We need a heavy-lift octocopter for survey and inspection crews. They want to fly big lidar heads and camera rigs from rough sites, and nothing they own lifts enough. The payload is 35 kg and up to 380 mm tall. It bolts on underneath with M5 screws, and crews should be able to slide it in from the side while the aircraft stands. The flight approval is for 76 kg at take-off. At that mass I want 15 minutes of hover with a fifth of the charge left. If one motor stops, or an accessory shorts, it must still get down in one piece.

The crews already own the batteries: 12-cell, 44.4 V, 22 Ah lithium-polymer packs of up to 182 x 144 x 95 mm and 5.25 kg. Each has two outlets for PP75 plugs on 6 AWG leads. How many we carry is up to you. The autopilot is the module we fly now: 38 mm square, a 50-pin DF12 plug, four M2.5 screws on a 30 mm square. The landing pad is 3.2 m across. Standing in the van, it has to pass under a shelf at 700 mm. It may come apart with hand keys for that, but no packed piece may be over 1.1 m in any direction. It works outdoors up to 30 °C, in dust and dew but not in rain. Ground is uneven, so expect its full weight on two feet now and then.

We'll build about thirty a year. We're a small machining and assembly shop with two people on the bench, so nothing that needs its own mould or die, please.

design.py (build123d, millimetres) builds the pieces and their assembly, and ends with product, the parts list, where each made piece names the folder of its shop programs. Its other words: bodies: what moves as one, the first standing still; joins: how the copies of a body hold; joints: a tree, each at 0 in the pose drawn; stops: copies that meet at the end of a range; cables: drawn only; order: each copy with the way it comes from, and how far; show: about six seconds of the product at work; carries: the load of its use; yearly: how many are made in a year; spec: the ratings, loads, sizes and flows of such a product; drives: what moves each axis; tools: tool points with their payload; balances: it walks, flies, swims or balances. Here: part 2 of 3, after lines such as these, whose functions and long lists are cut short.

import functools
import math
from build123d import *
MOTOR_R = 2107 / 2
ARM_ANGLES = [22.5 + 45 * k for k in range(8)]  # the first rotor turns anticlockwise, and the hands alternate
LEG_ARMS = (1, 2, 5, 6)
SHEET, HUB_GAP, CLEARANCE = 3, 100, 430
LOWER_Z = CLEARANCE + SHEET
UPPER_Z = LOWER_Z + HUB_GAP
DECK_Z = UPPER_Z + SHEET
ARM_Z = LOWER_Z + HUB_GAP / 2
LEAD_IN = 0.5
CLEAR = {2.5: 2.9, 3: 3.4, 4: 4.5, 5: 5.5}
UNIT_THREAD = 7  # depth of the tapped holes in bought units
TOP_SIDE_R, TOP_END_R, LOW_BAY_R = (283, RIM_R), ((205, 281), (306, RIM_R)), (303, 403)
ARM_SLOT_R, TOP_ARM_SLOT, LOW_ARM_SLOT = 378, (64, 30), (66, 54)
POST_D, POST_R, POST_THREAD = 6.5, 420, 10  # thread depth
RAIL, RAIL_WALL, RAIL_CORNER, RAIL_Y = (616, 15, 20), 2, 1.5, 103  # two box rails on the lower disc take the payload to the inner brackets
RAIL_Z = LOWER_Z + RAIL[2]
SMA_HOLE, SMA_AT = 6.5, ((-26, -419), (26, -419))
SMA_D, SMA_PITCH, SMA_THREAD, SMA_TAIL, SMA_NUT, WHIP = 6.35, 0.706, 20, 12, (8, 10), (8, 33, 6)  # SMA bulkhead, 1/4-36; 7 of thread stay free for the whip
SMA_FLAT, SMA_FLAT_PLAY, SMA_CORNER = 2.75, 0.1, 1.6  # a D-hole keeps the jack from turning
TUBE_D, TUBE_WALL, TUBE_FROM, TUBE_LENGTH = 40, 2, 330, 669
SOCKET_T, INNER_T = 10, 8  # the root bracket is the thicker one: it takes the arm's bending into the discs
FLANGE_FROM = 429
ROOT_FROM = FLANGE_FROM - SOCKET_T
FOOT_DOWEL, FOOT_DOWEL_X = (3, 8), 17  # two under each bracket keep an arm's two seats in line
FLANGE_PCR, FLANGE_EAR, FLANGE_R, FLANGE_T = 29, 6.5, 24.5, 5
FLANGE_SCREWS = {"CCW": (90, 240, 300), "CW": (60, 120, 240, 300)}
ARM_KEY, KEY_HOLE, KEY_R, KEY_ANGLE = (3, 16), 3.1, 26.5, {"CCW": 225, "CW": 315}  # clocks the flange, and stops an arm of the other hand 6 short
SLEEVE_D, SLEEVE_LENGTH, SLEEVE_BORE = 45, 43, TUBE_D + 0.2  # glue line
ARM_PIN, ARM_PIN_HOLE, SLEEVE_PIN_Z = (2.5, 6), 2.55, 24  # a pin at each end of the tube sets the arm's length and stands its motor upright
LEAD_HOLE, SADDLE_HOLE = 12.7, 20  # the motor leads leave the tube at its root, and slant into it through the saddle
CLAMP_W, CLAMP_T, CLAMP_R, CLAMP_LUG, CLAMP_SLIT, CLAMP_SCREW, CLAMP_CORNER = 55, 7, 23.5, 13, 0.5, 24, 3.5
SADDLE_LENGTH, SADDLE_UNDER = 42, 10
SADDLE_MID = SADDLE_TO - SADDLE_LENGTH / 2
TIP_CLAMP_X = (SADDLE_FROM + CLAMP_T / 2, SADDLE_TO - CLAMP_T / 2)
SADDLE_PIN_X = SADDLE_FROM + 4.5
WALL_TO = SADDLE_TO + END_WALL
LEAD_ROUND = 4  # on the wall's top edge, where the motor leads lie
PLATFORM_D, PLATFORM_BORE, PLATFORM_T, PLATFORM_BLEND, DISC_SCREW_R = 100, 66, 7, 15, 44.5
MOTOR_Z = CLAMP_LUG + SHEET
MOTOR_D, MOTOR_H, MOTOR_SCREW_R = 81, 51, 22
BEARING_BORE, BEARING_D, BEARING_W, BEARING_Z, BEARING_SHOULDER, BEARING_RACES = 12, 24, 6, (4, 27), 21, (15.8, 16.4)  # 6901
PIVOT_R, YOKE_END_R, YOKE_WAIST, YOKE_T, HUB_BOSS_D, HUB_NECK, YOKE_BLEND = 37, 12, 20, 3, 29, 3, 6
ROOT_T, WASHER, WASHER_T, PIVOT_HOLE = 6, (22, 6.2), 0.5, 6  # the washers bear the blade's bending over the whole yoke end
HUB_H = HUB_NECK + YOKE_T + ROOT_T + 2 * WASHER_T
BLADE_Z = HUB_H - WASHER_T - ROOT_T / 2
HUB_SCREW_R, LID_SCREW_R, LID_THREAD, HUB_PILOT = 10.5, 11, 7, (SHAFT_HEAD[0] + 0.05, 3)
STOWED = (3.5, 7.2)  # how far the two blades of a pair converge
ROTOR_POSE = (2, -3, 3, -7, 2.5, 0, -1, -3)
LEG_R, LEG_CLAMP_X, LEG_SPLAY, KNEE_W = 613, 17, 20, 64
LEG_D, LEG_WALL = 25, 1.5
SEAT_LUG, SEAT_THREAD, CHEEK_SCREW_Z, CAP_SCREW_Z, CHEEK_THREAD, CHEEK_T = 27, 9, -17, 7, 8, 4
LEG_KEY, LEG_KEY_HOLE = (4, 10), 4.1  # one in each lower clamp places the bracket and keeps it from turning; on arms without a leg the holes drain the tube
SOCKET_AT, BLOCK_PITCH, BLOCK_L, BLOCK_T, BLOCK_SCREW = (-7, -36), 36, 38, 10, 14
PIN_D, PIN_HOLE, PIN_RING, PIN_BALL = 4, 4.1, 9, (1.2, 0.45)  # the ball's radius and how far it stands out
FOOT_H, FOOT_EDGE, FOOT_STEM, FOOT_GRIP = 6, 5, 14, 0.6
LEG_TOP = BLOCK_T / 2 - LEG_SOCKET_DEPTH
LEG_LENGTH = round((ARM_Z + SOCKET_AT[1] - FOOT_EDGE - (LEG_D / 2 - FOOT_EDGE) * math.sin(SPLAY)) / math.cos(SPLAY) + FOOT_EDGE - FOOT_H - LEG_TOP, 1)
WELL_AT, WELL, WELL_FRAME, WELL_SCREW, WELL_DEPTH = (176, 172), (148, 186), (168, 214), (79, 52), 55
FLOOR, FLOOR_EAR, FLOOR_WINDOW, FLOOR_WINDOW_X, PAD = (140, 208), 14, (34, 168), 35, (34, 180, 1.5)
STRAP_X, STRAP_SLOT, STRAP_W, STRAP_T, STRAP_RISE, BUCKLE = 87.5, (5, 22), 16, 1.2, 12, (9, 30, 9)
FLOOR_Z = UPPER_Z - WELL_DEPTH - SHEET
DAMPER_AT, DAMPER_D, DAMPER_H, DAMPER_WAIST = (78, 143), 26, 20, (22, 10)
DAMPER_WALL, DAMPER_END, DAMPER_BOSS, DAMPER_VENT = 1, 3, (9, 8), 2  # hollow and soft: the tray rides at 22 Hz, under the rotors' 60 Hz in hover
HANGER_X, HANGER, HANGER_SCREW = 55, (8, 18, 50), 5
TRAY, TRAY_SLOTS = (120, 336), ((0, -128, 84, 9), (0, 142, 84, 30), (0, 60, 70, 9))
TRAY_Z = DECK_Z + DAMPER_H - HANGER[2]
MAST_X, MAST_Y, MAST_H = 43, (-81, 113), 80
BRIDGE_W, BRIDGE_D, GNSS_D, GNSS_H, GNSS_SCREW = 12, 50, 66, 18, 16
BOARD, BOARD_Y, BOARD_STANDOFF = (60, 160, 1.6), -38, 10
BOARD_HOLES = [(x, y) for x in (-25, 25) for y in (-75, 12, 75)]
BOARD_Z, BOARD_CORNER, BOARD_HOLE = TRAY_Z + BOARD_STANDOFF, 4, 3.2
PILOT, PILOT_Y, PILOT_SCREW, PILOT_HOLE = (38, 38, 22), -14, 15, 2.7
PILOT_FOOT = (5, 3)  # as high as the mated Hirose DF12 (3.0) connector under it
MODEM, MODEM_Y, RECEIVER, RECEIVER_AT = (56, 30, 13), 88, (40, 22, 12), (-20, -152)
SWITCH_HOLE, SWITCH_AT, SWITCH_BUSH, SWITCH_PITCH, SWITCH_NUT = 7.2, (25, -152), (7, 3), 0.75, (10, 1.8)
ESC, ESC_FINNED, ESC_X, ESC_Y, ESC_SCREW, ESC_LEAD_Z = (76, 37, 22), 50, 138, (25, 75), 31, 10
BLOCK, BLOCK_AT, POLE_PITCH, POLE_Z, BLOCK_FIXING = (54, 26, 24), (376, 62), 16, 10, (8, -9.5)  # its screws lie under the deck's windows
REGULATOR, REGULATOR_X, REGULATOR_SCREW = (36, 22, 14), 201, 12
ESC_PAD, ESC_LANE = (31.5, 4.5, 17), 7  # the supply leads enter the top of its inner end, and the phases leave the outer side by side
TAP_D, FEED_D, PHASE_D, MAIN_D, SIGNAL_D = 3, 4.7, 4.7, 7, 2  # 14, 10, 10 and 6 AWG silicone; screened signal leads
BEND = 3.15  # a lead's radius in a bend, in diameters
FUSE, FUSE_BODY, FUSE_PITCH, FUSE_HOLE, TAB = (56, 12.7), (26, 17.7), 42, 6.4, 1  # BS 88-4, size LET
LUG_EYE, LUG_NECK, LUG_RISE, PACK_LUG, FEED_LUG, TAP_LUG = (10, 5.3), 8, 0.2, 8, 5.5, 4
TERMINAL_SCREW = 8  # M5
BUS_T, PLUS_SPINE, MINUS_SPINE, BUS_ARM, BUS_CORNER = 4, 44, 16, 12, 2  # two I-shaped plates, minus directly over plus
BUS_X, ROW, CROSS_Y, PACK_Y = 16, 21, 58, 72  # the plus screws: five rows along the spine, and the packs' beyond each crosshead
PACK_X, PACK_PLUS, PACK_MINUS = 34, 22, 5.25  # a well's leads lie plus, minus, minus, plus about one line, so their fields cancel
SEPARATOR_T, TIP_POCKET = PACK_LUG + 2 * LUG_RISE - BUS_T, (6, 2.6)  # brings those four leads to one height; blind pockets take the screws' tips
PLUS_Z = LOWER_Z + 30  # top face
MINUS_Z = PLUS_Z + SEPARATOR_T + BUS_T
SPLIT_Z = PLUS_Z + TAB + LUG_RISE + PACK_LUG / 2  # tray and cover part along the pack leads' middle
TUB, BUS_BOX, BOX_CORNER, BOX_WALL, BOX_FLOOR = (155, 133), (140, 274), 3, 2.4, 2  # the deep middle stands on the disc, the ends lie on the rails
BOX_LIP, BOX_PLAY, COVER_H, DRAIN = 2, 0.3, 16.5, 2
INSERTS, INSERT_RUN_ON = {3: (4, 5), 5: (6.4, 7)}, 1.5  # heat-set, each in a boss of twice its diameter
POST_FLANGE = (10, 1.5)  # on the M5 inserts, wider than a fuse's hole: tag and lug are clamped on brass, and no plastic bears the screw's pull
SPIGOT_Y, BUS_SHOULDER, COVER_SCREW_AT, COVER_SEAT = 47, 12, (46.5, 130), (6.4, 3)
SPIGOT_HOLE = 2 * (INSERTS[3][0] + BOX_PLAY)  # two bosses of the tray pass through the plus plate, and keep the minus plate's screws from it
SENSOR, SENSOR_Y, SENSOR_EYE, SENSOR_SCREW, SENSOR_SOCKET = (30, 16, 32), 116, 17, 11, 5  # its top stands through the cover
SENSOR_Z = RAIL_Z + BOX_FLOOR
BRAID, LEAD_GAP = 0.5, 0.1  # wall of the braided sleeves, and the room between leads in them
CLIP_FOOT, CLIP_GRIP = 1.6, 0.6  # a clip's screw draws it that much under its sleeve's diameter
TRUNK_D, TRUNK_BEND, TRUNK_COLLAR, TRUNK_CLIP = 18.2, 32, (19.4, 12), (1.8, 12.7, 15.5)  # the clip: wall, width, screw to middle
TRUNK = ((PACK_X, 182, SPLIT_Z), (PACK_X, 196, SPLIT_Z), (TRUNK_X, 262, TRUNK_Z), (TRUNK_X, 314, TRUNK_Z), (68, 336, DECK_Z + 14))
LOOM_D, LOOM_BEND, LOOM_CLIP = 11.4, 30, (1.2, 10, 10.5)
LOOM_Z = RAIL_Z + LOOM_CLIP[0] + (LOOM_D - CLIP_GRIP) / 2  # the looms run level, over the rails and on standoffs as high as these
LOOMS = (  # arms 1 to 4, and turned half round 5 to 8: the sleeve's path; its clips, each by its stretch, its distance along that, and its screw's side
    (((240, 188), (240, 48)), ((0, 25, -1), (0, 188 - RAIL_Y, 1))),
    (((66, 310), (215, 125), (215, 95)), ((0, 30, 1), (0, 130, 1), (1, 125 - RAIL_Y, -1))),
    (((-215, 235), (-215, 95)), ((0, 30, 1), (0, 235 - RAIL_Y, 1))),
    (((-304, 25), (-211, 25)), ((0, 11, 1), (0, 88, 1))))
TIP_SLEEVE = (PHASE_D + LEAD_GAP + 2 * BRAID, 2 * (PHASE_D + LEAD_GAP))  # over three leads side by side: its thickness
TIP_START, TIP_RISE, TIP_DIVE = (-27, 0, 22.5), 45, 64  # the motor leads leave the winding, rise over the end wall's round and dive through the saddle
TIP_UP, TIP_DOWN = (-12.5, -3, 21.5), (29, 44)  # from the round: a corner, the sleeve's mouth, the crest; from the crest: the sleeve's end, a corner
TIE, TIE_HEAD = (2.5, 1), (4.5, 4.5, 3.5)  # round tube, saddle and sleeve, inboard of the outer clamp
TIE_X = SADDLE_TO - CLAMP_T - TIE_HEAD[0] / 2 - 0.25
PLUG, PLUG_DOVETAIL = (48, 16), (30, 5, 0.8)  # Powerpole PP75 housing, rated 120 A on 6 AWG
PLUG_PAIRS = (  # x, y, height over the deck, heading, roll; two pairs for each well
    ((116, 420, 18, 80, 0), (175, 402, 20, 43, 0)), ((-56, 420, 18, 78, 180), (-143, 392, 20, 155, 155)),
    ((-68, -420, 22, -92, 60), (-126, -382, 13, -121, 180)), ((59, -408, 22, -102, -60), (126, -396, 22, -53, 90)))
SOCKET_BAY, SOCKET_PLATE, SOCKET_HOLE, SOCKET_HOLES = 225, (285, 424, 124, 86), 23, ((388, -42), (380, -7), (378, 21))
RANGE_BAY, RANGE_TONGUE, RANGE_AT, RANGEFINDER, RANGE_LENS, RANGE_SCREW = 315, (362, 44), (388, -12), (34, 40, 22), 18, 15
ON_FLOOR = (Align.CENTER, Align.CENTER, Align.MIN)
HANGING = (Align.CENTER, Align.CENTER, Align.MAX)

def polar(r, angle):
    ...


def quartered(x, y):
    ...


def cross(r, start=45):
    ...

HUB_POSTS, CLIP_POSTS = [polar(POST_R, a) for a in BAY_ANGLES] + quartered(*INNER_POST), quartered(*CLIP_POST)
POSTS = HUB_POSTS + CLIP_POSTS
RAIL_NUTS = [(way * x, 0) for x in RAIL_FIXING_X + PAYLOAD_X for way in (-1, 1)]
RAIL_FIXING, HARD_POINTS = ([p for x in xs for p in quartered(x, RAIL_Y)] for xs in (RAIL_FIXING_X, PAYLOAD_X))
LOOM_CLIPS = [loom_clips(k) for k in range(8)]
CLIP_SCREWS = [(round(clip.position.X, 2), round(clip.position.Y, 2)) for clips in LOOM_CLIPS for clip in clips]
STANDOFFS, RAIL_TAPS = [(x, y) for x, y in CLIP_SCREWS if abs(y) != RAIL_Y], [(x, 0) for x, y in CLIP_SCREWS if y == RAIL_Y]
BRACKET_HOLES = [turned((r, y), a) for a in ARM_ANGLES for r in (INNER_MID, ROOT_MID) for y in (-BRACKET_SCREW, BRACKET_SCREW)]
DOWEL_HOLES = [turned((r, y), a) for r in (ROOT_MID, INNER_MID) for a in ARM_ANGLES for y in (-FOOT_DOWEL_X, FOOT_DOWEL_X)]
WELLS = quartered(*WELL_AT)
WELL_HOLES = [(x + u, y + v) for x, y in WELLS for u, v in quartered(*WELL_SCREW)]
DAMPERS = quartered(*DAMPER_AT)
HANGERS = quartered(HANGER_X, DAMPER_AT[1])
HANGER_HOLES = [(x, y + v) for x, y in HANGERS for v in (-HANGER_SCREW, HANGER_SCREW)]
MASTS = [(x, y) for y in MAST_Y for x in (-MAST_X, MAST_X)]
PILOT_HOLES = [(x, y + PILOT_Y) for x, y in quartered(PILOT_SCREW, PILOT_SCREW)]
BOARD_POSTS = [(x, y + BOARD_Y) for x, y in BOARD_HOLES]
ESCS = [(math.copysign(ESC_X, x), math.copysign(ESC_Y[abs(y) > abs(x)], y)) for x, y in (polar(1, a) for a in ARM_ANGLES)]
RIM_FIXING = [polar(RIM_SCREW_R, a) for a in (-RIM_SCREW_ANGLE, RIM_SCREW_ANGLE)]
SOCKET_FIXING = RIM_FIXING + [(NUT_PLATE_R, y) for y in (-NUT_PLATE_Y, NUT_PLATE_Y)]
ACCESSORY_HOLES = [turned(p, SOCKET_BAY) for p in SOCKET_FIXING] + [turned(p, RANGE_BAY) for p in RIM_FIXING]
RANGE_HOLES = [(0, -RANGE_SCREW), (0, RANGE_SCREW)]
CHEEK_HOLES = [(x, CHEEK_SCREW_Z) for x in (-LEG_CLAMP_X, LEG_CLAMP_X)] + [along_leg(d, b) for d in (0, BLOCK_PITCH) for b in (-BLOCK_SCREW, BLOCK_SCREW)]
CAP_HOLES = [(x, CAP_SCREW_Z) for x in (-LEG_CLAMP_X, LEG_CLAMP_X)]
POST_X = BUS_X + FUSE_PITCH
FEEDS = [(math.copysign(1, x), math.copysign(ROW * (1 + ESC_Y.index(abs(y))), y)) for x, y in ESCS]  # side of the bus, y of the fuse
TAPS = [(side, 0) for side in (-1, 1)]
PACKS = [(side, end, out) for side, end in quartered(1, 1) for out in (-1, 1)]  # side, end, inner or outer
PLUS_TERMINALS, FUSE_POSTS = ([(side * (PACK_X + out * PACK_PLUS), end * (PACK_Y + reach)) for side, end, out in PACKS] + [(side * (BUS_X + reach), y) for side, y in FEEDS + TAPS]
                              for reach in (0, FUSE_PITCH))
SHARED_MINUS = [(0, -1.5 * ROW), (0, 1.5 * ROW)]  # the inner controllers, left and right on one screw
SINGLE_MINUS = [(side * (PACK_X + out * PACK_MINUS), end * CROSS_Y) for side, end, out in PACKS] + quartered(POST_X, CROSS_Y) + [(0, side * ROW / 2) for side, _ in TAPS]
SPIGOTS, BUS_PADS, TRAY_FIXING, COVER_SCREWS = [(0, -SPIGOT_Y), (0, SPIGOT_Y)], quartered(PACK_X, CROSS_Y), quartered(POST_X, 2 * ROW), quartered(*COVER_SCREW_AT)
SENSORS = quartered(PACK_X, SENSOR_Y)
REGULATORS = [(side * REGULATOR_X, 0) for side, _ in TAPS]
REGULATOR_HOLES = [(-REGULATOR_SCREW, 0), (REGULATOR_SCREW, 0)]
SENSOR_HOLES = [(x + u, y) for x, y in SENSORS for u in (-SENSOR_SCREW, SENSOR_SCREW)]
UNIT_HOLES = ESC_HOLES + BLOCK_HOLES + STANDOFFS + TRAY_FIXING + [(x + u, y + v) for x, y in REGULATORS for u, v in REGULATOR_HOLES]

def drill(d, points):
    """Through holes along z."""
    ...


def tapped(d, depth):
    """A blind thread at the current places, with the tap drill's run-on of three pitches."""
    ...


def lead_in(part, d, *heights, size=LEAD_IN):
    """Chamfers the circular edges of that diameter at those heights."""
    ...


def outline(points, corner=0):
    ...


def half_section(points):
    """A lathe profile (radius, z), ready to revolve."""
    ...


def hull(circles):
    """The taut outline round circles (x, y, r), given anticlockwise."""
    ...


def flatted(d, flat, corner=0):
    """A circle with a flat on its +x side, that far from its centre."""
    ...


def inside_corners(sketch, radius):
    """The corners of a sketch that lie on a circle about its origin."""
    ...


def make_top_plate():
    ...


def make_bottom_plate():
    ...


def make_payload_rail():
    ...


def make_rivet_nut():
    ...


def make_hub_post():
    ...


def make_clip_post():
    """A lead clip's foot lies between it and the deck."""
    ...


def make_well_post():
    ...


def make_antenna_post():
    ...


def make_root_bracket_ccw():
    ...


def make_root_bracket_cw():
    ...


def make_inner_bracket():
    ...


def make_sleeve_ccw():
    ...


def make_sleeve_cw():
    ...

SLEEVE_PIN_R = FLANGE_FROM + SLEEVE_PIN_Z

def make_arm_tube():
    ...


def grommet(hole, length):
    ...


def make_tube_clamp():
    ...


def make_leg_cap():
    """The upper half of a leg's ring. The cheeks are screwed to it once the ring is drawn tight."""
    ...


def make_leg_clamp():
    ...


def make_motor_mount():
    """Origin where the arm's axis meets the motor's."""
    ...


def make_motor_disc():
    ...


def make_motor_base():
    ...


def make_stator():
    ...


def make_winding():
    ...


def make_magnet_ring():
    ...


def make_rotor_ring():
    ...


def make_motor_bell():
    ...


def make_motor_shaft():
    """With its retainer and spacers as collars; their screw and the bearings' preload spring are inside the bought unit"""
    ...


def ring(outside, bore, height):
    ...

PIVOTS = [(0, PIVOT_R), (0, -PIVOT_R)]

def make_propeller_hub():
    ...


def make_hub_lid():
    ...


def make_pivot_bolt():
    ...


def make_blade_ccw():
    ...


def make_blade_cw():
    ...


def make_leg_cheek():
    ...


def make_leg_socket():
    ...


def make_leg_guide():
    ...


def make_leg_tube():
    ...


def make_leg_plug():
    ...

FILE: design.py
def make_foot():
    with BuildPart() as foot:
        Cylinder(LEG_D / 2, FOOT_H, align=ON_FLOOR)
        fillet(foot.edges().sort_by(Axis.Z)[-1], FOOT_EDGE)
        Cylinder(LEG_D / 2 - LEG_WALL + FOOT_GRIP / 2, FOOT_STEM, align=HANGING)
    return foot.part


def make_leg_pin():
    """Along x, its shoulder at the origin; a sprung ball stands out behind the guide."""
    with BuildPart() as pin:
        with BuildSketch(Plane.YZ):
            Circle(PIN_D / 2 - 0.02)
        extrude(amount=-BLOCK_L - 5)
        chamfer(pin.edges().sort_by(Axis.X)[0], LEAD_IN)
        with BuildSketch(Plane.YZ):
            Circle(3)
        extrude(amount=7)
        with Locations((-BLOCK_L - PIN_BALL[0], 0, PIN_D / 2 + PIN_BALL[1] - PIN_BALL[0])):
            Sphere(PIN_BALL[0])
        with Locations((4 + PIN_RING, 0, 0)):
            Torus(PIN_RING, 0.8)
    return pin.part


# ---- battery wells
def make_well_frame():
    with BuildPart() as frame:
        with BuildSketch():
            RectangleRounded(*WELL_FRAME, 8)
            RectangleRounded(*WELL, 4, mode=Mode.SUBTRACT)
        extrude(amount=SHEET)
        drill(CLEAR[3], quartered(*WELL_SCREW))
    return frame.part


def make_well_floor():
    with BuildPart() as floor:
        with BuildSketch() as plan:
            RectangleRounded(*FLOOR, 5)
            with Locations((0, -WELL_SCREW[1]), (0, WELL_SCREW[1])):
                SlotCenterToCenter(2 * WELL_SCREW[0], FLOOR_EAR)
            fillet([v for v in plan.vertices() if abs(abs(v.X) - FLOOR[0] / 2) < 1e-3 and abs(abs(v.Y) - WELL_SCREW[1]) < FLOOR_EAR], 4)
            with Locations((-FLOOR_WINDOW_X, 0), (FLOOR_WINDOW_X, 0)):
                RectangleRounded(*FLOOR_WINDOW, 5, mode=Mode.SUBTRACT)
        extrude(amount=SHEET)
        drill(CLEAR[3], quartered(*WELL_SCREW))
    return floor.part


def slab(length, width, height, corner=2):
    with BuildPart() as part:
        with BuildSketch():
            RectangleRounded(length, width, corner)
        extrude(amount=height)
    return part.part


def make_well_pad():
    return slab(*PAD)


def make_strap():
    """A loop under the floor and over the well, its buckle at +x; z = 0 is the floor's underside."""
    height, width = DECK_Z + STRAP_RISE - FLOOR_Z, 2 * STRAP_X - STRAP_T
    with BuildPart() as strap:
        with BuildSketch(Plane.XZ):
            with Locations((0, height / 2)):
                RectangleRounded(width + 2 * STRAP_T, height + 2 * STRAP_T, 5 + STRAP_T)
                RectangleRounded(width, height, 5, mode=Mode.SUBTRACT)
        extrude(amount=STRAP_W / 2, both=True)
        with Locations((STRAP_X - BUCKLE[0] / 3, 0, height - BUCKLE[2] / 2 - 1)):
            add(slab(*BUCKLE))
    return strap.part


# ---- avionics
def make_tray():
    with BuildPart() as tray:
        with BuildSketch():
            RectangleRounded(*TRAY, 8)
            for x, y, length, width in TRAY_SLOTS:
                with Locations((x, y)):
                    RectangleRounded(length, width, 4, mode=Mode.SUBTRACT)
        extrude(amount=SHEET)
        drill(CLEAR[3], HANGER_HOLES + MASTS + BOARD_POSTS)
        drill(SWITCH_HOLE, [SWITCH_AT])
    return tray.part


def make_tray_hanger():
    with BuildPart() as hanger:
        Box(*HANGER, align=ON_FLOOR)
        with Locations(*[Location((0, y, z), (flip, 0, 0)) for y in (-HANGER_SCREW, HANGER_SCREW) for z, flip in ((HANGER[2], 0), (0, 180))]):
            tapped(3, POST_THREAD)
    return hanger.part


def make_damper_tab():
    reach = DAMPER_AT[0] - HANGER_X
    with BuildPart() as tab:
        with BuildSketch() as plan:
            Circle(DAMPER_D / 2)
            RectangleRounded(reach + HANGER[0] / 2 + 1, HANGER[1] + 2, 2, align=(Align.MAX, Align.CENTER))
            fillet(inside_corners(plan, DAMPER_D / 2), 4)
        extrude(amount=SHEET)
        Hole(CLEAR[4] / 2)
        drill(CLEAR[3], [(-reach, -HANGER_SCREW), (-reach, HANGER_SCREW)])
    return tab.part


def make_antenna_bridge():
    with BuildPart() as bridge:
        with BuildSketch() as plan:
            Circle(BRIDGE_D / 2)
            SlotCenterToCenter(2 * MAST_X, BRIDGE_W)
            fillet(inside_corners(plan, BRIDGE_D / 2), 6)
        extrude(amount=SHEET)
        drill(CLEAR[3], [(x, 0) for x in (-MAST_X, -GNSS_SCREW, GNSS_SCREW, MAST_X)])
    return bridge.part


def make_carrier_board():
    with BuildPart() as board:
        add(slab(*BOARD, BOARD_CORNER))
        drill(BOARD_HOLE, BOARD_HOLES)
        drill(PILOT_HOLE, PILOT_HOLES)
    return board.part


def make_gnss():
    r = GNSS_D / 2
    section = half_section([(0, 0), (r - 3, 0), (r, 3), (r, 9), (r - 4, 13), (r / 2, GNSS_H), (0, GNSS_H)])
    with BuildPart() as puck:
        revolve(section, Axis.Z)
        fillet([e for e in puck.edges().filter_by(GeomType.CIRCLE) if 8 < e.arc_center.Z < 14], 4)
        with Locations((-r + 4, 0, 12), (r - 4, 0, 12)):  # status windows
            Box(10, 5, 6, align=ON_FLOOR, mode=Mode.SUBTRACT)
        with Locations((-GNSS_SCREW, 0), (GNSS_SCREW, 0)):
            Hole(3 / 2, UNIT_THREAD)
    return puck.part


def case(size, screws=(), d=3, corner=2):
    """A bought unit's housing, with tapped holes in its underside."""
    with BuildPart() as unit:
        add(slab(*size, corner))
        chamfer(unit.edges().group_by(Axis.Z)[-1], 1)
        for at in screws:
            with Locations(at):
                Hole(d / 2, UNIT_THREAD)
    return unit.part


def make_autopilot():
    """z = 0 is the carrier board's face."""
    feet = quartered(PILOT_SCREW, PILOT_SCREW)
    with BuildPart() as pilot:
        with Locations((0, 0, PILOT_FOOT[1])):
            add(case(PILOT))
        with Locations(*feet):
            Cylinder(PILOT_FOOT[0] / 2, PILOT_FOOT[1], align=ON_FLOOR)
            Hole(2.5 / 2, UNIT_THREAD)
    return pilot.part


def make_damper():
    waist, curve = DAMPER_WAIST
    with BuildSketch() as hollow:
        with Locations((DAMPER_BOSS[0] / 2, DAMPER_H / 2)):
            Rectangle((DAMPER_D - DAMPER_BOSS[0]) / 2 - DAMPER_WALL, DAMPER_H - 2 * DAMPER_END, align=(Align.MIN, Align.CENTER))
        with Locations((0, DAMPER_H / 2)):
            Rectangle(waist / 2, DAMPER_H - 2 * DAMPER_BOSS[1], align=(Align.MIN, Align.CENTER))
        with Locations((waist / 2 + curve, DAMPER_H / 2)):
            Circle(curve + DAMPER_WALL, mode=Mode.SUBTRACT)
    with BuildPart() as damper:
        Cylinder(DAMPER_D / 2, DAMPER_H, align=ON_FLOOR)
        with Locations((0, 0, DAMPER_H / 2)):
            Torus(waist / 2 + curve, curve, mode=Mode.SUBTRACT)
        revolve(Plane.XZ * hollow.sketch, Axis.Z, mode=Mode.SUBTRACT)
        with Locations(Location((0, DAMPER_D / 2, DAMPER_H / 2), (-90, 0, 0))):
            Hole(DAMPER_VENT / 2, waist / 2)
        with Locations((0, 0, 0), (0, 0, DAMPER_H)):
            Hole(4 / 2, UNIT_THREAD)
    return damper.part


def hex_standoff(flats, length, d):
    with BuildPart() as part:
        with BuildSketch():
            RegularPolygon(flats / 2, 6, major_radius=False)
        extrude(amount=length)
        Hole(d / 2)
    return part.part


def make_push_button():
    with BuildPart() as button:
        for d, z0, z1 in ((9.5, -10 - SHEET, -SHEET), (SWITCH_BUSH[0], -SHEET, SWITCH_BUSH[1]), (4, SWITCH_BUSH[1], 8)):
            with Locations((0, 0, z0)):
                Cylinder(d / 2, z1 - z0, align=ON_FLOOR)
        with Locations((0, 0, -10 - SHEET)):
            Box(6, 0.6, 5, align=HANGING)
    return button.part


def make_sma_jack():
    """z = 0 is the deck's underside."""
    thread = flatted(SMA_D, SMA_FLAT)
    with BuildPart() as jack:
        with BuildSketch():
            RegularPolygon(SMA_NUT[0] / 2, 6, major_radius=False)
        extrude(amount=-3)
        Cylinder(2.2, SMA_TAIL, align=HANGING)
        extrude(thread, SMA_THREAD, dir=(0, 0, 1))
    return jack.part


def make_whip():
    with BuildPart() as whip:
        Cylinder(WHIP[0] / 2, WHIP[1], align=ON_FLOOR)
        fillet(whip.edges().sort_by(Axis.Z)[-1], 3)
        Hole(SMA_D / 2, WHIP[2])
    return whip.part


# ---- power
def make_esc():
    length, width, height = ESC
    with BuildPart() as esc:
        add(slab(length, width - 4, ESC_PAD[2], 3))
        Box(ESC_FINNED, width, height, align=ON_FLOOR)
        with Locations(*[(0, y, height) for y in (-15.5, -11.5, 11.5, 15.5)]):  # cooling fins
            Box(ESC_FINNED, 2.2, 4, align=HANGING, mode=Mode.SUBTRACT)
        with Locations((0, 0, height)):
            Box(ESC_FINNED - 6, 16, 0.6, align=HANGING, mode=Mode.SUBTRACT)
        with Locations(*[(-ESC_PAD[0], way * ESC_PAD[1], ESC_PAD[2]) for way in (-1, 1)]):
            Hole(3, 1)
        with Locations((-ESC_SCREW, 0), (ESC_SCREW, 0)):
            Hole(3 / 2, UNIT_THREAD)
    return esc.part


def make_terminal_block():
    length, width, height = BLOCK
    with BuildPart() as block:
        add(slab(length, width, height - 9, 5))
        with GridLocations(POLE_PITCH, 0, 3, 1):
            add(slab(POLE_PITCH + 2, width - 6, height, 7))
        with Locations(*[(x, 0, height) for x in (-POLE_PITCH, 0, POLE_PITCH)]):  # screw wells
            Hole(3.5, 3)
            with Locations((0, 0, -3)):  # the screws' slotted heads
                Cylinder(3, 2, align=ON_FLOOR)
                with Locations((0, 0, 1)):
                    Box(6, 1, 1, align=ON_FLOOR, mode=Mode.SUBTRACT)
        with Locations(*[Location((x, y, POLE_Z), (90, 0, 0)) for x in (-POLE_PITCH, 0, POLE_PITCH) for y in (-width / 2, width / 2)]):
            Hole(3, 3)
        with Locations(*[(x, BLOCK_FIXING[1]) for x in (-BLOCK_FIXING[0], BLOCK_FIXING[0])]):
            Hole(3 / 2, UNIT_THREAD)
    return block.part


def bus_outline(spine, reach, tabs=()):
    """A spine along y with a crosshead at each end, and a tab from the crosshead to each of those screws."""
    with BuildSketch() as plan:
        Rectangle(spine, 2 * CROSS_Y)
        with Locations((0, -CROSS_Y), (0, CROSS_Y)):
            Rectangle(2 * reach + BUS_ARM, BUS_ARM)
        for x, y in tabs:
            with Locations((x, (y + math.copysign(CROSS_Y, y)) / 2)):
                Rectangle(BUS_ARM, abs(y) - CROSS_Y + BUS_ARM)
        fillet(plan.vertices(), BUS_CORNER)
    return plan.sketch


def make_bus_plate():
    """Plus."""
    plan = bus_outline(PLUS_SPINE, PACK_X + PACK_PLUS, PLUS_TERMINALS[:len(PACKS)])
    with BuildPart() as bus:
        extrude(plan, BUS_T, dir=(0, 0, 1))
        drill(SPIGOT_HOLE, SPIGOTS)
        drill(5, PLUS_TERMINALS)  # M5
    return bus.part


def make_bus_bar():
    """Minus."""
    plan = bus_outline(MINUS_SPINE, POST_X)
    with BuildPart() as bar:
        extrude(plan, BUS_T, dir=(0, 0, 1))
        drill(CLEAR[3], SPIGOTS)
        drill(5, SHARED_MINUS + SINGLE_MINUS)  # M5
    return bar.part


def make_bus_separator():
    plan = bus_outline(MINUS_SPINE, POST_X)
    with BuildPart() as separator:
        extrude(plan, SEPARATOR_T, dir=(0, 0, 1))
        drill(SPIGOT_HOLE, SPIGOTS)
        with Locations(*[(x, y, SEPARATOR_T) for x, y in SHARED_MINUS + SINGLE_MINUS]):
            Hole(TIP_POCKET[0] / 2, TIP_POCKET[1])
    return separator.part


def box_plan(inset, sizes=(TUB, BUS_BOX)):
    """The bus box from above, that far inside its outer face."""
    with BuildSketch() as plan:
        for width, length in sizes:
            RectangleRounded(width - 2 * inset, length - 2 * inset, BOX_CORNER - inset)
    return plan.sketch

def lead_notches(way):
    """A notch in the box's wall for each lead, open upward in the tray (1) and downward in the cover (-1)."""
    notches = []
    for place, out, d in BOX_EXITS:
        with BuildPart() as notch:
            with BuildSketch(Plane(place, x_dir=(0, 0, way), z_dir=out)):
                Circle((d + LEAD_GAP) / 2)
                Rectangle(MAIN_D, d + LEAD_GAP, align=(Align.MIN, Align.CENTER))
            extrude(amount=BOX_WALL, both=True)
        notches.append(notch.part)
    return notches


def make_bus_tray():
    """Drawn at its height in the aircraft."""
    notches, lip, small, large = lead_notches(1), (BOX_WALL + BOX_PLAY) / 2, INSERTS[3][0], INSERTS[5][0]
    with BuildPart() as tray:
        for inset, floor, mode in ((0, 0, Mode.ADD), (BOX_WALL, BOX_FLOOR, Mode.SUBTRACT)):
            for size, z in ((TUB, LOWER_Z + floor), (BUS_BOX, RAIL_Z + floor)):
                with BuildSketch(Plane.XY.offset(z)):
                    add(box_plan(inset, [size]))
                extrude(amount=SPLIT_Z - z, mode=mode)
        with BuildSketch(Plane.XY.offset(SPLIT_Z)):  # the rebate for the cover's lip
            add(box_plan(0))
            add(box_plan(lip), mode=Mode.SUBTRACT)
        extrude(amount=-BOX_LIP - BOX_PLAY, mode=Mode.SUBTRACT)
        for points, d, top in ((FUSE_POSTS, 2 * large, PLUS_Z - POST_FLANGE[1]), (SPIGOTS + BUS_PADS, BUS_SHOULDER, PLUS_Z - BUS_T), (SPIGOTS, 2 * small, MINUS_Z - BUS_T), (COVER_SCREWS, 2 * small, SPLIT_Z)):
            for x, y in points:
                with Locations((x, y, top)):
                    Cylinder(d / 2, top - (LOWER_Z if abs(y) < TUB[1] / 2 else RAIL_Z), align=HANGING)
        for points, d, z in ((FUSE_POSTS, 5, PLUS_Z), (SPIGOTS, 3, MINUS_Z - BUS_T), (COVER_SCREWS, 3, SPLIT_Z), (TRAY_FIXING, 3, LOWER_Z)):
            with Locations(*[(x, y, z) for x, y in points]):
                Hole(INSERTS[d][0] / 2, INSERTS[d][1] + INSERT_RUN_ON)
        drill(CLEAR[3], [(x, y, SENSOR_Z) for x, y in SENSOR_HOLES])
        with Locations(*[Location((x, y, LOWER_Z + BOX_FLOOR + DRAIN / 2 + BOX_PLAY), (0, 90, 0)) for x, y in quartered(TUB[0] / 2, CROSS_Y)]):
            Hole(DRAIN / 2, 2 * BOX_WALL)
        add(notches, mode=Mode.SUBTRACT)
    return tray.part


def make_bus_cover():
    """Drawn at its height in the aircraft."""
    notches, lip = lead_notches(-1), (BOX_WALL - BOX_PLAY) / 2
    with BuildPart() as cover:
        for inset, z0, z1, mode in ((0, -BOX_LIP, COVER_H, Mode.ADD), (BOX_WALL, 0, COVER_H - BOX_FLOOR, Mode.SUBTRACT), (lip, -BOX_LIP, 0, Mode.SUBTRACT)):
            with BuildSketch(Plane.XY.offset(SPLIT_Z + z0)):
                add(box_plan(inset))
            extrude(amount=z1 - z0, mode=mode)
        with Locations(*[(x, y, SPLIT_Z + COVER_H) for x, y in COVER_SCREWS]):
            Cylinder(COVER_SEAT[0] / 2 + lip, COVER_H, align=HANGING)
            CounterBoreHole(CLEAR[3] / 2, COVER_SEAT[0] / 2, COVER_H - COVER_SEAT[1])
        with BuildSketch(Plane.XY.offset(SPLIT_Z + COVER_H)):
            with Locations(*SENSORS):
                RectangleRounded(SENSOR[0] + 2 * BOX_PLAY, SENSOR[1] + 2 * BOX_PLAY, 2)
        extrude(amount=-BOX_FLOOR, mode=Mode.SUBTRACT)
        add(notches, mode=Mode.SUBTRACT)
    return cover.part


def make_fuse():
    """Along x from the screw on the bus; its tags lie on z = 0, flush with the body's side."""
    length, d = FUSE_BODY
    with BuildPart() as fuse:
        with Locations((FUSE_PITCH / 2, 0)):
            add(slab(*FUSE, TAB))
            with Locations((0, 0, d / 2)):
                Cylinder(d / 2, length, rotation=(0, 90, 0))
        drill(FUSE_HOLE, [(0, 0), (FUSE_PITCH, 0)])
    return fuse.part


def barrel_height(barrel):
    return barrel / 2 + LUG_RISE


def lug_length(barrel):
    return LUG_NECK + 1.5 * barrel


def lug(barrel):
    """A ring terminal for M5; its lead leaves along +x."""
    with BuildPart() as part:
        with BuildSketch():
            Circle(LUG_EYE[0] / 2)
            Rectangle(LUG_NECK + 2, 0.8 * barrel, align=(Align.MIN, Align.CENTER))
        extrude(amount=TAB)
        Hole(LUG_EYE[1] / 2)
        with BuildSketch(Plane.YZ.offset(LUG_NECK)):
            with Locations((0, barrel_height(barrel))):
                Circle(barrel / 2)
        extrude(amount=lug_length(barrel) - LUG_NECK)
    return part.part


def make_terminal_screw():
    with BuildPart() as part:
        Cylinder(LUG_EYE[0] / 2, TAB, align=ON_FLOOR)
        with Locations((0, 0, TAB)):
            add(screw("ISO7380", 5, TERMINAL_SCREW))
    return part.part


def make_current_sensor():
    with BuildPart() as sensor:
        add(case(SENSOR, [(-SENSOR_SCREW, 0), (SENSOR_SCREW, 0)]))
        with Locations(Location((0, 0, SPLIT_Z - SENSOR_Z), (90, 0, 0))):
            Hole(SENSOR_EYE / 2)
    return sensor.part


def p_clip(d, wall, width, reach):
    """Its foot lies on z = 0 with the screw at the origin, and its ring toward -y."""
    bore = (d - CLIP_GRIP) / 2
    with BuildPart() as clip:
        with BuildSketch(Plane.YZ):
            with Locations((-reach, 0)):
                Rectangle(reach + width / 2, CLIP_FOOT, align=Align.MIN)
            with Locations((-reach, bore + wall)):
                Circle(bore + wall)
                Circle(bore, mode=Mode.SUBTRACT)
        extrude(amount=width / 2, both=True)
        Hole(CLEAR[3] / 2)
    return clip.part


def make_lead_clip():
    return p_clip(TRUNK_D, *TRUNK_CLIP)


def make_loom_clip():
    return p_clip(LOOM_D, *LOOM_CLIP)


def braid(path, radius, d, wider=0, collar=None):
    """A braided sleeve along a path, round or that much wider along y; a heat-shrunk collar may close its end."""
    start, end = Vector(path[0]), Vector(path[-1])
    with BuildPart() as part:
        with BuildLine():
            FilletPolyline(*path, radius=radius) if len(path) > 2 else Line(*path)
        with BuildSketch(Plane(start, x_dir=(0, 1, 0) if wider else None, z_dir=Vector(path[1]) - start)):
            for size, mode in ((d, Mode.ADD), (d - 2 * BRAID, Mode.SUBTRACT)):
                SlotCenterToCenter(wider, size, mode=mode) if wider else Circle(size / 2, mode=mode)
        sweep()
        if collar:
            with BuildSketch(Plane(end, z_dir=end - Vector(path[-2]))):
                Circle(collar[0] / 2)
                Circle((d - BRAID) / 2, mode=Mode.SUBTRACT)
            extrude(amount=-collar[1])
    return part.part


def trunk_path(side):
    return [(side * x, y, z) for x, y, z in TRUNK]


def loom_path(k):
    return [(*p, LOOM_Z) for p in LOOMS[k % 4][0]]


def tip_path():
    """The middle motor lead's way, from the winding into the tube; its sleeve lies on the end wall's round."""
    rest = Vector(WALL_TO - LEAD_ROUND, CLAMP_R - LEAD_ROUND) + Vector(polar(LEAD_ROUND + TIP_SLEEVE[0] / 2, 90 - TIP_RISE))
    up = [rest + Vector(polar(along, 180 - TIP_RISE)) for along in TIP_UP]
    down = [up[-1] + Vector(polar(along, 180 + TIP_DIVE)) for along in TIP_DOWN]
    return [Vector(TIP_START), *[Vector(p.X, 0, p.Y) for p in up + down]]


def make_pack_sleeve(side):
    return braid(trunk_path(side), TRUNK_BEND, TRUNK_D, collar=TRUNK_COLLAR)


def make_loom_sleeve(k):
    return braid(loom_path(k), LOOM_BEND, LOOM_D)


def make_tip_sleeve():
    return braid(tip_path()[2:5], BEND * PHASE_D, *TIP_SLEEVE)


def make_cable_tie():
    """Drawn taut over the motor leads' sleeve, the saddle's shoulders and the tube; y is up in the aircraft."""
    top, (thick, wider) = make_tip_sleeve().bounding_box().max.Z, TIP_SLEEVE
    edge = (CLAMP_LUG - SADDLE_UNDER) / 2
    right = [(CLAMP_W / 2 - edge, CLAMP_LUG - edge, edge * math.sqrt(2)), (wider / 2, top - thick / 2, thick / 2)]
    held = [(0, 0, TUBE_D / 2), *right, *[(-x, y, r) for x, y, r in right[::-1]]]
    with BuildPart() as tie:
        with BuildSketch():
            add(hull([(x, y, r + TIE[1]) for x, y, r in held]))
            add(hull(held), mode=Mode.SUBTRACT)
        extrude(amount=TIE[0] / 2, both=True)
        with Locations(Location((0, -TUBE_D / 2 - TIE[1] / 2, 0), (90, 0, 0))):
            Box(*TIE_HEAD, align=ON_FLOOR)
    return tie.part


def make_plug():
    """Along x, the lead enters at -x."""
    length, side = PLUG
    with BuildPart() as plug:
        Box(length, side, side)
        chamfer(plug.edges().filter_by(Axis.X), 1)
        with Locations((length / 2, 0, 0)):  # the hood's step and mouth
            Box(24, side - 4, side - 7, mode=Mode.SUBTRACT)
            with Locations((0, 0, side / 2)):
                Box(32, side, 3, mode=Mode.SUBTRACT)
        with Locations((-length / 2, 0, side / 2)):  # the tongue and groove by which housings stack
            Box(*PLUG_DOVETAIL, align=(Align.MIN, Align.CENTER, Align.MIN))
        with Locations((-length / 2, 0, -side / 2)):
            Box(*PLUG_DOVETAIL, align=(Align.MIN, Align.CENTER, Align.MIN), mode=Mode.SUBTRACT)
        with Locations(Location((-length / 2, 0, 0), (0, 90, 0))):
            Hole(4.5, 6)
    return plug.part


def make_socket_plate():
    """Blanks one bay of the bottom disc, with holes for payload sockets."""
    near, far, wide, narrow = SOCKET_PLATE
    with BuildPart() as plate:
        with BuildSketch():
            add(outline([(near, -narrow / 2), (far, -wide / 2), (far, wide / 2), (near, narrow / 2)], 4))
            with Locations(*SOCKET_HOLES):
                Circle(SOCKET_HOLE / 2, mode=Mode.SUBTRACT)
            with Locations((far, 0)):
                SlotCenterToCenter(2 * (far - POST_R), POST_D + 2, mode=Mode.SUBTRACT)
        extrude(amount=SHEET)
        drill(CLEAR[3], SOCKET_FIXING)
    return plate.part


def make_range_plate():
    far, wide, (near, tongue), y = SOCKET_PLATE[1], SOCKET_PLATE[2], RANGE_TONGUE, RANGE_AT[1]
    rim = LOW_BAY_R[1] + 2
    with BuildPart() as plate:
        with BuildSketch():
            add(outline([(near, y - tongue / 2), (rim, y - tongue / 2), (rim, -wide / 2), (far, -wide / 2), (far, wide / 2), (rim, wide / 2), (rim, y + tongue / 2), (near, y + tongue / 2)], 4))
            with Locations(RANGE_AT):
                Circle(RANGE_LENS / 2, mode=Mode.SUBTRACT)
            with Locations((far, 0)):
                SlotCenterToCenter(2 * (far - POST_R), POST_D + 2, mode=Mode.SUBTRACT)
        extrude(amount=SHEET)
        drill(CLEAR[3], RIM_FIXING + [(RANGE_AT[0] + x, RANGE_AT[1] + y) for x, y in RANGE_HOLES])
    return plate.part


# ---- standard parts
@functools.cache
def screw(kind, d, length):
    head, high, key = {"ISO7380": {2.5: (4.7, 1.4, 1.5), 3: (5.7, 1.65, 2), 4: (7.6, 2.2, 2.5), 5: (9.5, 2.75, 3)},
                       "ISO4762": {3: (5.5, 3, 2.5), 4: (7, 4, 3), 5: (8.5, 5, 4)}}[kind][d]
    r = head / 2
    crown = {"ISO7380": [(d / 2, 0), (r, 0), (r, 0.15 * high), (0.8 * r, 0.62 * high), (0.46 * r, high)],
             "ISO4762": [(d / 2, 0), (r, 0), (r, 0.9 * high), (0.9 * r, high)]}[kind]
    top = crown[-1][1]
    section = half_section([(0, -length), (d / 2, -length), *crown, (0, top)])
    with BuildPart() as part:
        revolve(section, Axis.Z)
        with BuildSketch(Plane.XY.offset(top)):
            RegularPolygon(key / 2, 6, major_radius=False)
        extrude(amount=-0.55 * high, mode=Mode.SUBTRACT)
    return part.part


@functools.cache
def dowel(d, length):
    with BuildPart() as pin:
        Cylinder(d / 2, length, align=ON_FLOOR)
        lead_in(pin, d, 0, length, size=d / 10)
    return pin.part


def insert(d, flange=None):
    outside, length = INSERTS[d]
    with BuildPart() as part:
        Cylinder(outside / 2, length, align=HANGING)
        if flange:
            Cylinder(flange[0] / 2, flange[1], align=HANGING)
        Hole(d / 2)
    return part.part


def nut(d, flats, height, collar=0):
    with BuildPart() as part:
        with BuildSketch():
            RegularPolygon(flats / 2, 6, major_radius=False)
        extrude(amount=height)
        if collar:
            Cylinder(0.46 * flats, height + collar, align=ON_FLOOR)
        Hole(d / 2)
    return part.part


# ---- places
FLIP = Rot(180, 0, 0)
OUTWARD = Plane.YZ.location  # z along the arm, y up
HANDS = ["CCW", "CW"] * 4
ARMS = [Rot(0, 0, a) * Pos(0, 0, ARM_Z) for a in ARM_ANGLES]
TIPS = [arm * Pos(MOTOR_R, 0, 0) for arm in ARMS]
MOTORS = [tip * Pos(0, 0, MOTOR_Z) for tip in TIPS]
ROTORS = [motor * Rot(0, 0, a) for motor, a in zip(MOTORS, ROTOR_POSE)]
HUBS = [rotor * Pos(0, 0, MOTOR_H) for rotor in ROTORS]
FLANGES = [arm * Pos(FLANGE_FROM, 0, 0) * OUTWARD for arm in ARMS]
KNEES = [ARMS[k] * Pos(LEG_R, 0, 0) for k in LEG_ARMS]
LEGS = [knee * Pos(SOCKET_AT[0], 0, SOCKET_AT[1]) * Rot(0, -LEG_SPLAY, 0) * FLIP for knee in KNEES]  # z down the leg, x outward
PINS = [leg * Pos(BLOCK_L / 2, 0, BLOCK_PITCH) for leg in LEGS]
BLOCKS = [Rot(0, 0, a) * Pos(*BLOCK_AT, LOWER_Z) for a in ARM_ANGLES]
BOARD_AT = Pos(0, BOARD_Y, BOARD_Z)
RANGE_PLACE = Rot(0, 0, RANGE_BAY) * Pos(*RANGE_AT, LOWER_Z + SHEET)
PAIRS = [Pos(x, y, DECK_Z + z) * Rot(0, 0, course) * Rot(roll, 0, 0) for well in PLUG_PAIRS for x, y, z, course, roll in well]
RED_PLUGS, BLACK_PLUGS = ([pair * Pos(0, way * PLUG[1] / 2, 0) for pair in PAIRS] for way in (1, -1))
LEAD_CLIPS = [Pos(x, y, UPPER_Z) * Rot(0, 0, math.copysign(90, x)) * FLIP for x, y in CLIP_POSTS]
HALVES = [Location(), Rot(0, 0, 180)]
RAILS = [half * Pos(0, RAIL_Y, LOWER_Z) for half in HALVES]
SIDES = [(1, -1) if hand == "CCW" else (-1, 1) for hand in HANDS]  # the side of the hub on which each blade of a pair is hinged
BLADES = [[hub * Pos(0, side * PIVOT_R, BLADE_Z) * Rot(0, 0, 180 + side * angle) for side, angle in zip(sides, STOWED)] for hub, sides in zip(HUBS, SIDES)]


def lying(point, z, heading, hanging=False):
    """The place of a fuse or lug whose tag lies on the plane z; its body or barrel is above the tag, or hangs below."""
    return Pos(*point, z) * Rot(0, 0, heading) * (Pos(0, 0, TAB) * FLIP if hanging else Location())


def feed_minus(side, y):
    """An outer controller's minus lug lies on the crosshead's end; the inner ones share a screw, the left on top."""
    if abs(y) > ROW:
        return lying((side * POST_X, math.copysign(CROSS_Y, y)), MINUS_Z, 90 - 90 * side, hanging=True)
    return lying(SHARED_MINUS[y > 0], MINUS_Z + TAB * (side < 0), 90 - 90 * side)


# The packs' fuses stand up, level with the minus leads between them; the others hang, and their minus leads pass above.
FUSE_HEADINGS = [90 * end for _, end, _ in PACKS] + [90 - 90 * side for side, _ in FEEDS + TAPS]
FUSES = [lying(p, PLUS_Z, heading, hanging=k >= len(PACKS)) for k, (p, heading) in enumerate(zip(PLUS_TERMINALS, FUSE_HEADINGS))]
PLUS_LUGS = [lying(p, PLUS_Z + TAB, heading) for p, heading in zip(FUSE_POSTS, FUSE_HEADINGS)]
PACK_LUGS = [(plus, lying(p, MINUS_Z, 90 * end, hanging=True)) for plus, p, (_, end, _) in zip(PLUS_LUGS, SINGLE_MINUS, PACKS)]
FEED_LUGS = [(plus, feed_minus(*feed)) for plus, feed in zip(PLUS_LUGS[len(PACKS):], FEEDS)]
TAP_LUGS = [(plus, lying(p, MINUS_Z, 90 - 90 * side)) for plus, p, (side, _) in zip(PLUS_LUGS[-len(TAPS):], SINGLE_MINUS[-len(TAPS):], TAPS)]


def barrel_end(place, barrel, beyond=0):
    return (place * Pos(lug_length(barrel) + beyond, 0, barrel_height(barrel))).position


def side_exit(place, barrel):
    """Where a controller's or regulator's lead passes the box's wall: straight ahead of its lug, and at the parting if the lug is on the spine."""
    end = barrel_end(place, barrel)
    return Vector(math.copysign((TUB[0] - BOX_WALL) / 2, end.X), end.Y, end.Z if abs(end.X) > POST_X else SPLIT_Z)


def end_exit(side, end, out, minus):
    """Where a pack lead passes the box's wall; the minus leads lie close, as they come through the sensor."""
    return Vector(side * (PACK_X + out * (PACK_PLUS, MAIN_D / 2 + 0.5)[minus]), end * (BUS_BOX[1] - BOX_WALL) / 2, SPLIT_Z)


BOX_EXITS = [(side_exit(place, barrel), (1, 0, 0), d) for pairs, barrel, d in ((FEED_LUGS, FEED_LUG, FEED_D), (TAP_LUGS, TAP_LUG, TAP_D)) for pair in pairs for place in pair] + [
    (end_exit(*pack, minus), (0, 1, 0), MAIN_D) for pack in PACKS for minus in (0, 1)]


def at(points, z, part, frames=(Location(),), under=False):
    """Copies of a part at points of the plane z in each frame; screws and nuts stand upright, or upside down from under."""
    return [frame * Pos(*p, z) * (FLIP if under else Location()) * part for frame in frames for p in points]


def on(frames, part, place=Location()):
    return [frame * place * part for frame in frames]


if __name__ == "__main__":
    button, cap_screw = functools.partial(screw, "ISO7380"), functools.partial(screw, "ISO4762")
    centre, blades = [(0, 0)], {"CCW": make_blade_ccw(), "CW": make_blade_cw()}
    clamp, plug, terminal = make_tube_clamp(), make_plug(), make_terminal_screw()
    clamp_screws = [(x, y) for x in (-LEG_CLAMP_X, LEG_CLAMP_X) for y in (-CLAMP_SCREW, CLAMP_SCREW)]
    rings = [knee * Pos(x, 0, 0) for knee in KNEES for x in (-LEG_CLAMP_X, LEG_CLAMP_X)]
    fuse, inserts = make_fuse(), {3: insert(3), 5: insert(5, POST_FLANGE)}
    cheeks = [knee * Pos(0, way * (KNEE_W + CHEEK_T) / 2, 0) * Rot(90, 0, 0) for knee in KNEES for way in (-1, 1)]
    assembly = Compound(children=[
        Pos(0, 0, CLEARANCE) * make_bottom_plate(),  # Bottom plate-1
        Pos(0, 0, UPPER_Z) * make_top_plate(),  # Top plate-1
        *on(RAILS, make_payload_rail()),  # Payload rail
        *at(RAIL_NUTS, 0, make_rivet_nut(), RAILS),  # Rivet nut
        *at(RAIL_FIXING, CLEARANCE, button(5, 16), under=True),  # Rail screw
        *at(HUB_POSTS, LOWER_Z, make_hub_post()),  # Hub post
        *at(CLIP_POSTS, LOWER_Z, make_clip_post()),  # Clip post
        *at(POSTS, CLEARANCE, button(3, 10), under=True),  # Post screw
        *at(POSTS, DECK_Z, button(3, 10)),  # Post screw
        *on(ARMS[::2], make_root_bracket_ccw(), Pos(ROOT_FROM, 0, 0) * OUTWARD),  # Root bracket CCW
        *on(ARMS[1::2], make_root_bracket_cw(), Pos(ROOT_FROM, 0, 0) * OUTWARD),  # Root bracket CW
        *on(ARMS, make_inner_bracket(), Pos(TUBE_FROM, 0, 0) * OUTWARD),  # Inner bracket
        *at(DOWEL_HOLES, CLEARANCE, dowel(*FOOT_DOWEL)),  # Bracket dowel
        *[flange * Pos(*polar(KEY_R, KEY_ANGLE[hand]), -SOCKET_T) * dowel(*ARM_KEY) for flange, hand in zip(FLANGES, HANDS)],  # Arm key
        *at(BRACKET_HOLES, CLEARANCE, button(4, 10), under=True),  # Bracket screw
        *at(BRACKET_HOLES, DECK_Z, button(4, 10)),  # Bracket screw
        *on(FLANGES[::2], make_sleeve_ccw()),  # Sleeve CCW
        *on(FLANGES[1::2], make_sleeve_cw()),  # Sleeve CW
        *[s for flange, hand in zip(FLANGES, HANDS) for s in at([polar(FLANGE_PCR, a) for a in FLANGE_SCREWS[hand]], FLANGE_T, cap_screw(5, 12), [flange])],  # Flange screw
        *on(ARMS, make_arm_tube(), Pos(TUBE_FROM, 0, 0)),  # Arm tube
        *at([(SLEEVE_PIN_R, 0)], SLEEVE_D / 2, dowel(*ARM_PIN), ARMS, under=True),  # Arm pin
        *at([(SADDLE_PIN_X, 0)], CLAMP_R, dowel(*ARM_PIN), TIPS, under=True),  # Arm pin
        *at([(ARM_SLOT_R, 0)], -TUBE_D / 2, grommet(LEAD_HOLE, 4), ARMS, under=True),  # Grommet
        *at([(SADDLE_MID, 0)], CLAMP_R, grommet(SADDLE_HOLE, 8.5), TIPS),  # Saddle grommet
        *on(TIPS, make_motor_mount()),  # Motor mount
        *on(TIPS, make_tip_sleeve()),  # Tip sleeve
        *on(TIPS, make_cable_tie(), Pos(TIE_X, 0, 0) * OUTWARD),  # Cable tie
        *[tip * Pos(x, 0, 0) * FLIP * OUTWARD * clamp for tip in TIPS for x in TIP_CLAMP_X],  # Tube clamp
        *at([(x, y) for x in TIP_CLAMP_X for y in (-CLAMP_SCREW, CLAMP_SCREW)], -CLAMP_LUG, cap_screw(3, 20), TIPS, under=True),  # Clamp screw
        *at(centre, CLAMP_LUG, make_motor_disc(), TIPS),  # Motor disc
        *at(cross(DISC_SCREW_R), MOTOR_Z, button(3, 8), TIPS),  # Disc screw
        *at(cross(MOTOR_SCREW_R), CLAMP_LUG, cap_screw(4, 8), TIPS, under=True),  # Motor screw
        *on(MOTORS, make_motor_base()),  # Motor base
        *on(MOTORS, make_stator()),  # Stator
        *on(MOTORS, make_winding()),  # Winding
        *[motor * Pos(0, 0, z) * ring(BEARING_D, BEARING_RACES[1], BEARING_W) for motor in MOTORS for z in BEARING_Z],  # Bearing outer ring
        *[motor * Pos(0, 0, z) * ring(BEARING_RACES[0], BEARING_BORE, BEARING_W) for motor in MOTORS for z in BEARING_Z],  # Bearing inner ring
        *on(ROTORS, make_motor_shaft()),  # Motor shaft
        *on(ROTORS, make_motor_bell()),  # Motor bell
        *on(ROTORS, make_rotor_ring()),  # Rotor ring
        *on(ROTORS, make_magnet_ring()),  # Magnet ring
        *on(HUBS, make_propeller_hub()),  # Propeller hub
        *at(centre, HUB_H, make_hub_lid(), HUBS),  # Hub lid
        *at(cross(LID_SCREW_R, 0), HUB_H + YOKE_T, cap_screw(3, 8), HUBS),  # Lid screw
        *at(cross(HUB_SCREW_R), HUB_H + YOKE_T, cap_screw(4, 25), HUBS),  # Hub screw
        *[place * blades["CCW"] for pair in BLADES[::2] for place in pair],  # Blade CCW
        *[place * blades["CW"] for pair in BLADES[1::2] for place in pair],  # Blade CW
        *[place * Pos(0, 0, z) * ring(*WASHER, WASHER_T) for pair in BLADES for place in pair for z in (-ROOT_T / 2 - WASHER_T, ROOT_T / 2)],  # Pivot washer
        *at(PIVOTS, HUB_NECK, make_pivot_bolt(), HUBS, under=True),  # Pivot bolt
        *at(PIVOTS, HUB_H + YOKE_T, nut(5, 8, 4.7, 1.5), HUBS),  # Pivot nut
        *on(rings, make_leg_cap(), OUTWARD),  # Leg cap
        *on(rings, make_leg_clamp(), FLIP * OUTWARD),  # Leg clamp
        *at(centre, -SEAT_LUG, dowel(*LEG_KEY), rings),  # Leg key
        *at(clamp_screws, CLAMP_LUG, cap_screw(3, 20), KNEES),  # Clamp screw
        *on(cheeks, make_leg_cheek()),  # Leg cheek
        *[s for holes in (CHEEK_HOLES, CAP_HOLES) for k, cheek in enumerate(cheeks) for s in at(holes, (-1) ** k * CHEEK_T / 2, cap_screw(3, 10), [cheek], under=k % 2)],  # Cheek screw
        *on(LEGS, make_leg_socket()),  # Leg socket
        *at(centre, BLOCK_PITCH, make_leg_guide(), LEGS),  # Leg guide
        *at(centre, LEG_TOP, make_leg_tube(), LEGS),  # Leg tube
        *at(centre, LEG_TOP, make_leg_plug(), LEGS),  # Leg plug
        *at(centre, LEG_TOP + LEG_LENGTH, make_foot(), LEGS),  # Foot
        *on(PINS, make_leg_pin()),  # Leg pin
        *at(WELLS, DECK_Z, make_well_frame()),  # Well frame
        *at(WELLS, FLOOR_Z, make_well_floor()),  # Well floor
        *at(WELLS, FLOOR_Z + SHEET, make_well_pad()),  # Well pad
        *at(WELL_HOLES, FLOOR_Z + SHEET, make_well_post()),  # Well post
        *at(WELL_HOLES, FLOOR_Z, button(3, 10), under=True),  # Floor screw
        *at(WELL_HOLES, DECK_Z + SHEET, button(3, 12)),  # Well screw
        *on([Pos(x, y, FLOOR_Z) * Rot(0, 0, 180 * (x < 0)) for x, y in WELLS], make_strap()),  # Battery strap
        *at(DAMPERS, DECK_Z, make_damper()),  # Damper
        *at(DAMPERS, UPPER_Z, button(4, 8), under=True),  # Damper screw
        *at(DAMPERS, DECK_Z + DAMPER_H + SHEET, button(4, 8)),  # Damper screw

        *on([Pos(x, y, DECK_Z + DAMPER_H) * Rot(0, 0, 180 * (x < 0)) for x, y in DAMPERS], make_damper_tab()),  # Damper tab
        *at(HANGERS, TRAY_Z, make_tray_hanger()),  # Tray hanger
        Pos(0, 0, TRAY_Z - SHEET) * make_tray(),  # Tray-1
        *at(HANGER_HOLES + MASTS, TRAY_Z - SHEET, button(3, 10), under=True),  # Tray screw
        *at(HANGER_HOLES, DECK_Z + DAMPER_H + SHEET, button(3, 10)),  # Tray screw
        *at(MASTS, TRAY_Z + MAST_H + SHEET, button(3, 10)),  # Tray screw
        *at(MASTS, TRAY_Z, make_antenna_post()),  # Antenna post
        *at([(0, y) for y in MAST_Y], TRAY_Z + MAST_H, make_antenna_bridge()),  # Antenna bridge
        *at([(0, y) for y in MAST_Y], TRAY_Z + MAST_H + SHEET, make_gnss()),  # Satellite receiver
        *at([(x, y) for y in MAST_Y for x in (-GNSS_SCREW, GNSS_SCREW)], TRAY_Z + MAST_H, button(3, 8), under=True),  # Antenna screw
        *at(BOARD_POSTS, TRAY_Z, hex_standoff(5.5, BOARD_STANDOFF, 3)),  # Board standoff
        *at(BOARD_POSTS, TRAY_Z - SHEET, button(3, 8), under=True),  # Standoff screw
        *at(BOARD_POSTS, BOARD_Z + BOARD[2], button(3, 6)),  # Board screw
        BOARD_AT * make_carrier_board(),  # Carrier board-1
        BOARD_AT * Pos(0, PILOT_Y, BOARD[2]) * make_autopilot(),  # Autopilot-1
        *at(quartered(PILOT_SCREW, PILOT_SCREW), 0, button(2.5, 6), [BOARD_AT * Pos(0, PILOT_Y, 0)], under=True),  # Autopilot screw
        Pos(0, MODEM_Y, TRAY_Z) * case(MODEM),  # Modem-1
        Pos(*RECEIVER_AT, TRAY_Z) * case(RECEIVER),  # Radio receiver-1
        *at(REGULATORS, LOWER_Z, case(REGULATOR, REGULATOR_HOLES)),  # Regulator
        Pos(*SWITCH_AT, TRAY_Z) * make_push_button(),  # Arming button-1
        Pos(*SWITCH_AT, TRAY_Z) * nut(SWITCH_BUSH[0], *SWITCH_NUT),  # Button nut-1
        *at(SMA_AT, UPPER_Z, make_sma_jack()),  # Antenna jack
        *at(SMA_AT, DECK_Z, nut(SMA_D, *SMA_NUT)),  # Jack nut
        Pos(*SMA_AT[0], UPPER_Z + SMA_THREAD - WHIP[2]) * make_whip(),  # Whip antenna-1
        Pos(*SMA_AT[1], UPPER_Z + SMA_THREAD - WHIP[2]) * make_whip(),  # Receiver antenna-1
        *on([Pos(x, y, LOWER_Z) * HALVES[x < 0] for x, y in ESCS], make_esc()),  # Speed controller
        *on(BLOCKS, make_terminal_block()),  # Terminal block
        *at(UNIT_HOLES, CLEARANCE, button(3, 8), under=True),  # Unit screw
        *at(STANDOFFS, LOWER_Z, hex_standoff(5.5, RAIL[2], 3)),  # Clip standoff
        *on([clip for clips in LOOM_CLIPS for clip in clips], make_loom_clip()),  # Loom clip
        *at(CLIP_SCREWS, RAIL_Z + CLIP_FOOT, button(3, 8)),  # Clip screw
        *on(HALVES, make_loom_sleeve(0)),  # Loom sleeve A
        *on(HALVES, make_loom_sleeve(1)),  # Loom sleeve B
        *on(HALVES, make_loom_sleeve(2)),  # Loom sleeve C
        *on(HALVES, make_loom_sleeve(3)),  # Loom sleeve D
        make_bus_tray(),  # Bus tray-1
        *at(FUSE_POSTS, PLUS_Z, inserts[5]),  # Fuse post
        *at(SPIGOTS, MINUS_Z - BUS_T, inserts[3]),  # Tray insert
        *at(COVER_SCREWS, SPLIT_Z, inserts[3]),  # Tray insert
        *at(TRAY_FIXING, LOWER_Z, inserts[3], under=True),  # Tray insert
        *at(SENSORS, SENSOR_Z, make_current_sensor()),  # Current sensor
        *at(SENSOR_HOLES, RAIL_Z, button(3, 8), under=True),  # Sensor screw
        Pos(0, 0, PLUS_Z - BUS_T) * make_bus_plate(),  # Bus plate-1
        Pos(0, 0, PLUS_Z) * make_bus_separator(),  # Bus separator-1
        Pos(0, 0, MINUS_Z - BUS_T) * make_bus_bar(),  # Bus bar-1
        *at(SPIGOTS, MINUS_Z, button(3, 8)),  # Bar screw
        *on(FUSES[:-len(TAPS)], fuse),  # Fuse
        *on(FUSES[-len(TAPS):], fuse),  # Tap fuse
        *on([place for pair in FEED_LUGS for place in pair], lug(FEED_LUG)),  # Feed lug
        *on([place for pair in TAP_LUGS for place in pair], lug(TAP_LUG)),  # Tap lug
        *on([place for pair in PACK_LUGS for place in pair], lug(PACK_LUG)),  # Pack lug
        *at(PLUS_TERMINALS, PLUS_Z + TAB, terminal),  # Terminal screw
        *at(FUSE_POSTS, PLUS_Z + 2 * TAB, terminal),  # Terminal screw
        *at(SHARED_MINUS, MINUS_Z + 2 * TAB, terminal),  # Terminal screw
        *at(SINGLE_MINUS, MINUS_Z + TAB, terminal),  # Terminal screw
        make_bus_cover(),  # Bus cover-1
        *at(COVER_SCREWS, SPLIT_Z + COVER_SEAT[1], button(3, 8)),  # Bus screw
        *on(HALVES, make_pack_sleeve(1)),  # Pack sleeve right
        *on(HALVES, make_pack_sleeve(-1)),  # Pack sleeve left
        *on(LEAD_CLIPS, make_lead_clip()),  # Lead clip
        *on(RED_PLUGS, plug),  # Red plug
        *on(BLACK_PLUGS, plug),  # Black plug
        Rot(0, 0, SOCKET_BAY) * Pos(0, 0, LOWER_Z) * make_socket_plate(),  # Socket plate-1
        Rot(0, 0, RANGE_BAY) * Pos(0, 0, LOWER_Z) * make_range_plate(),  # Range plate-1
        *at(ACCESSORY_HOLES, LOWER_Z + SHEET, button(3, 12)),  # Accessory screw
        *at(ACCESSORY_HOLES, CLEARANCE, nut(3, 5.5, 2.4, 1.6), under=True),  # Accessory nut
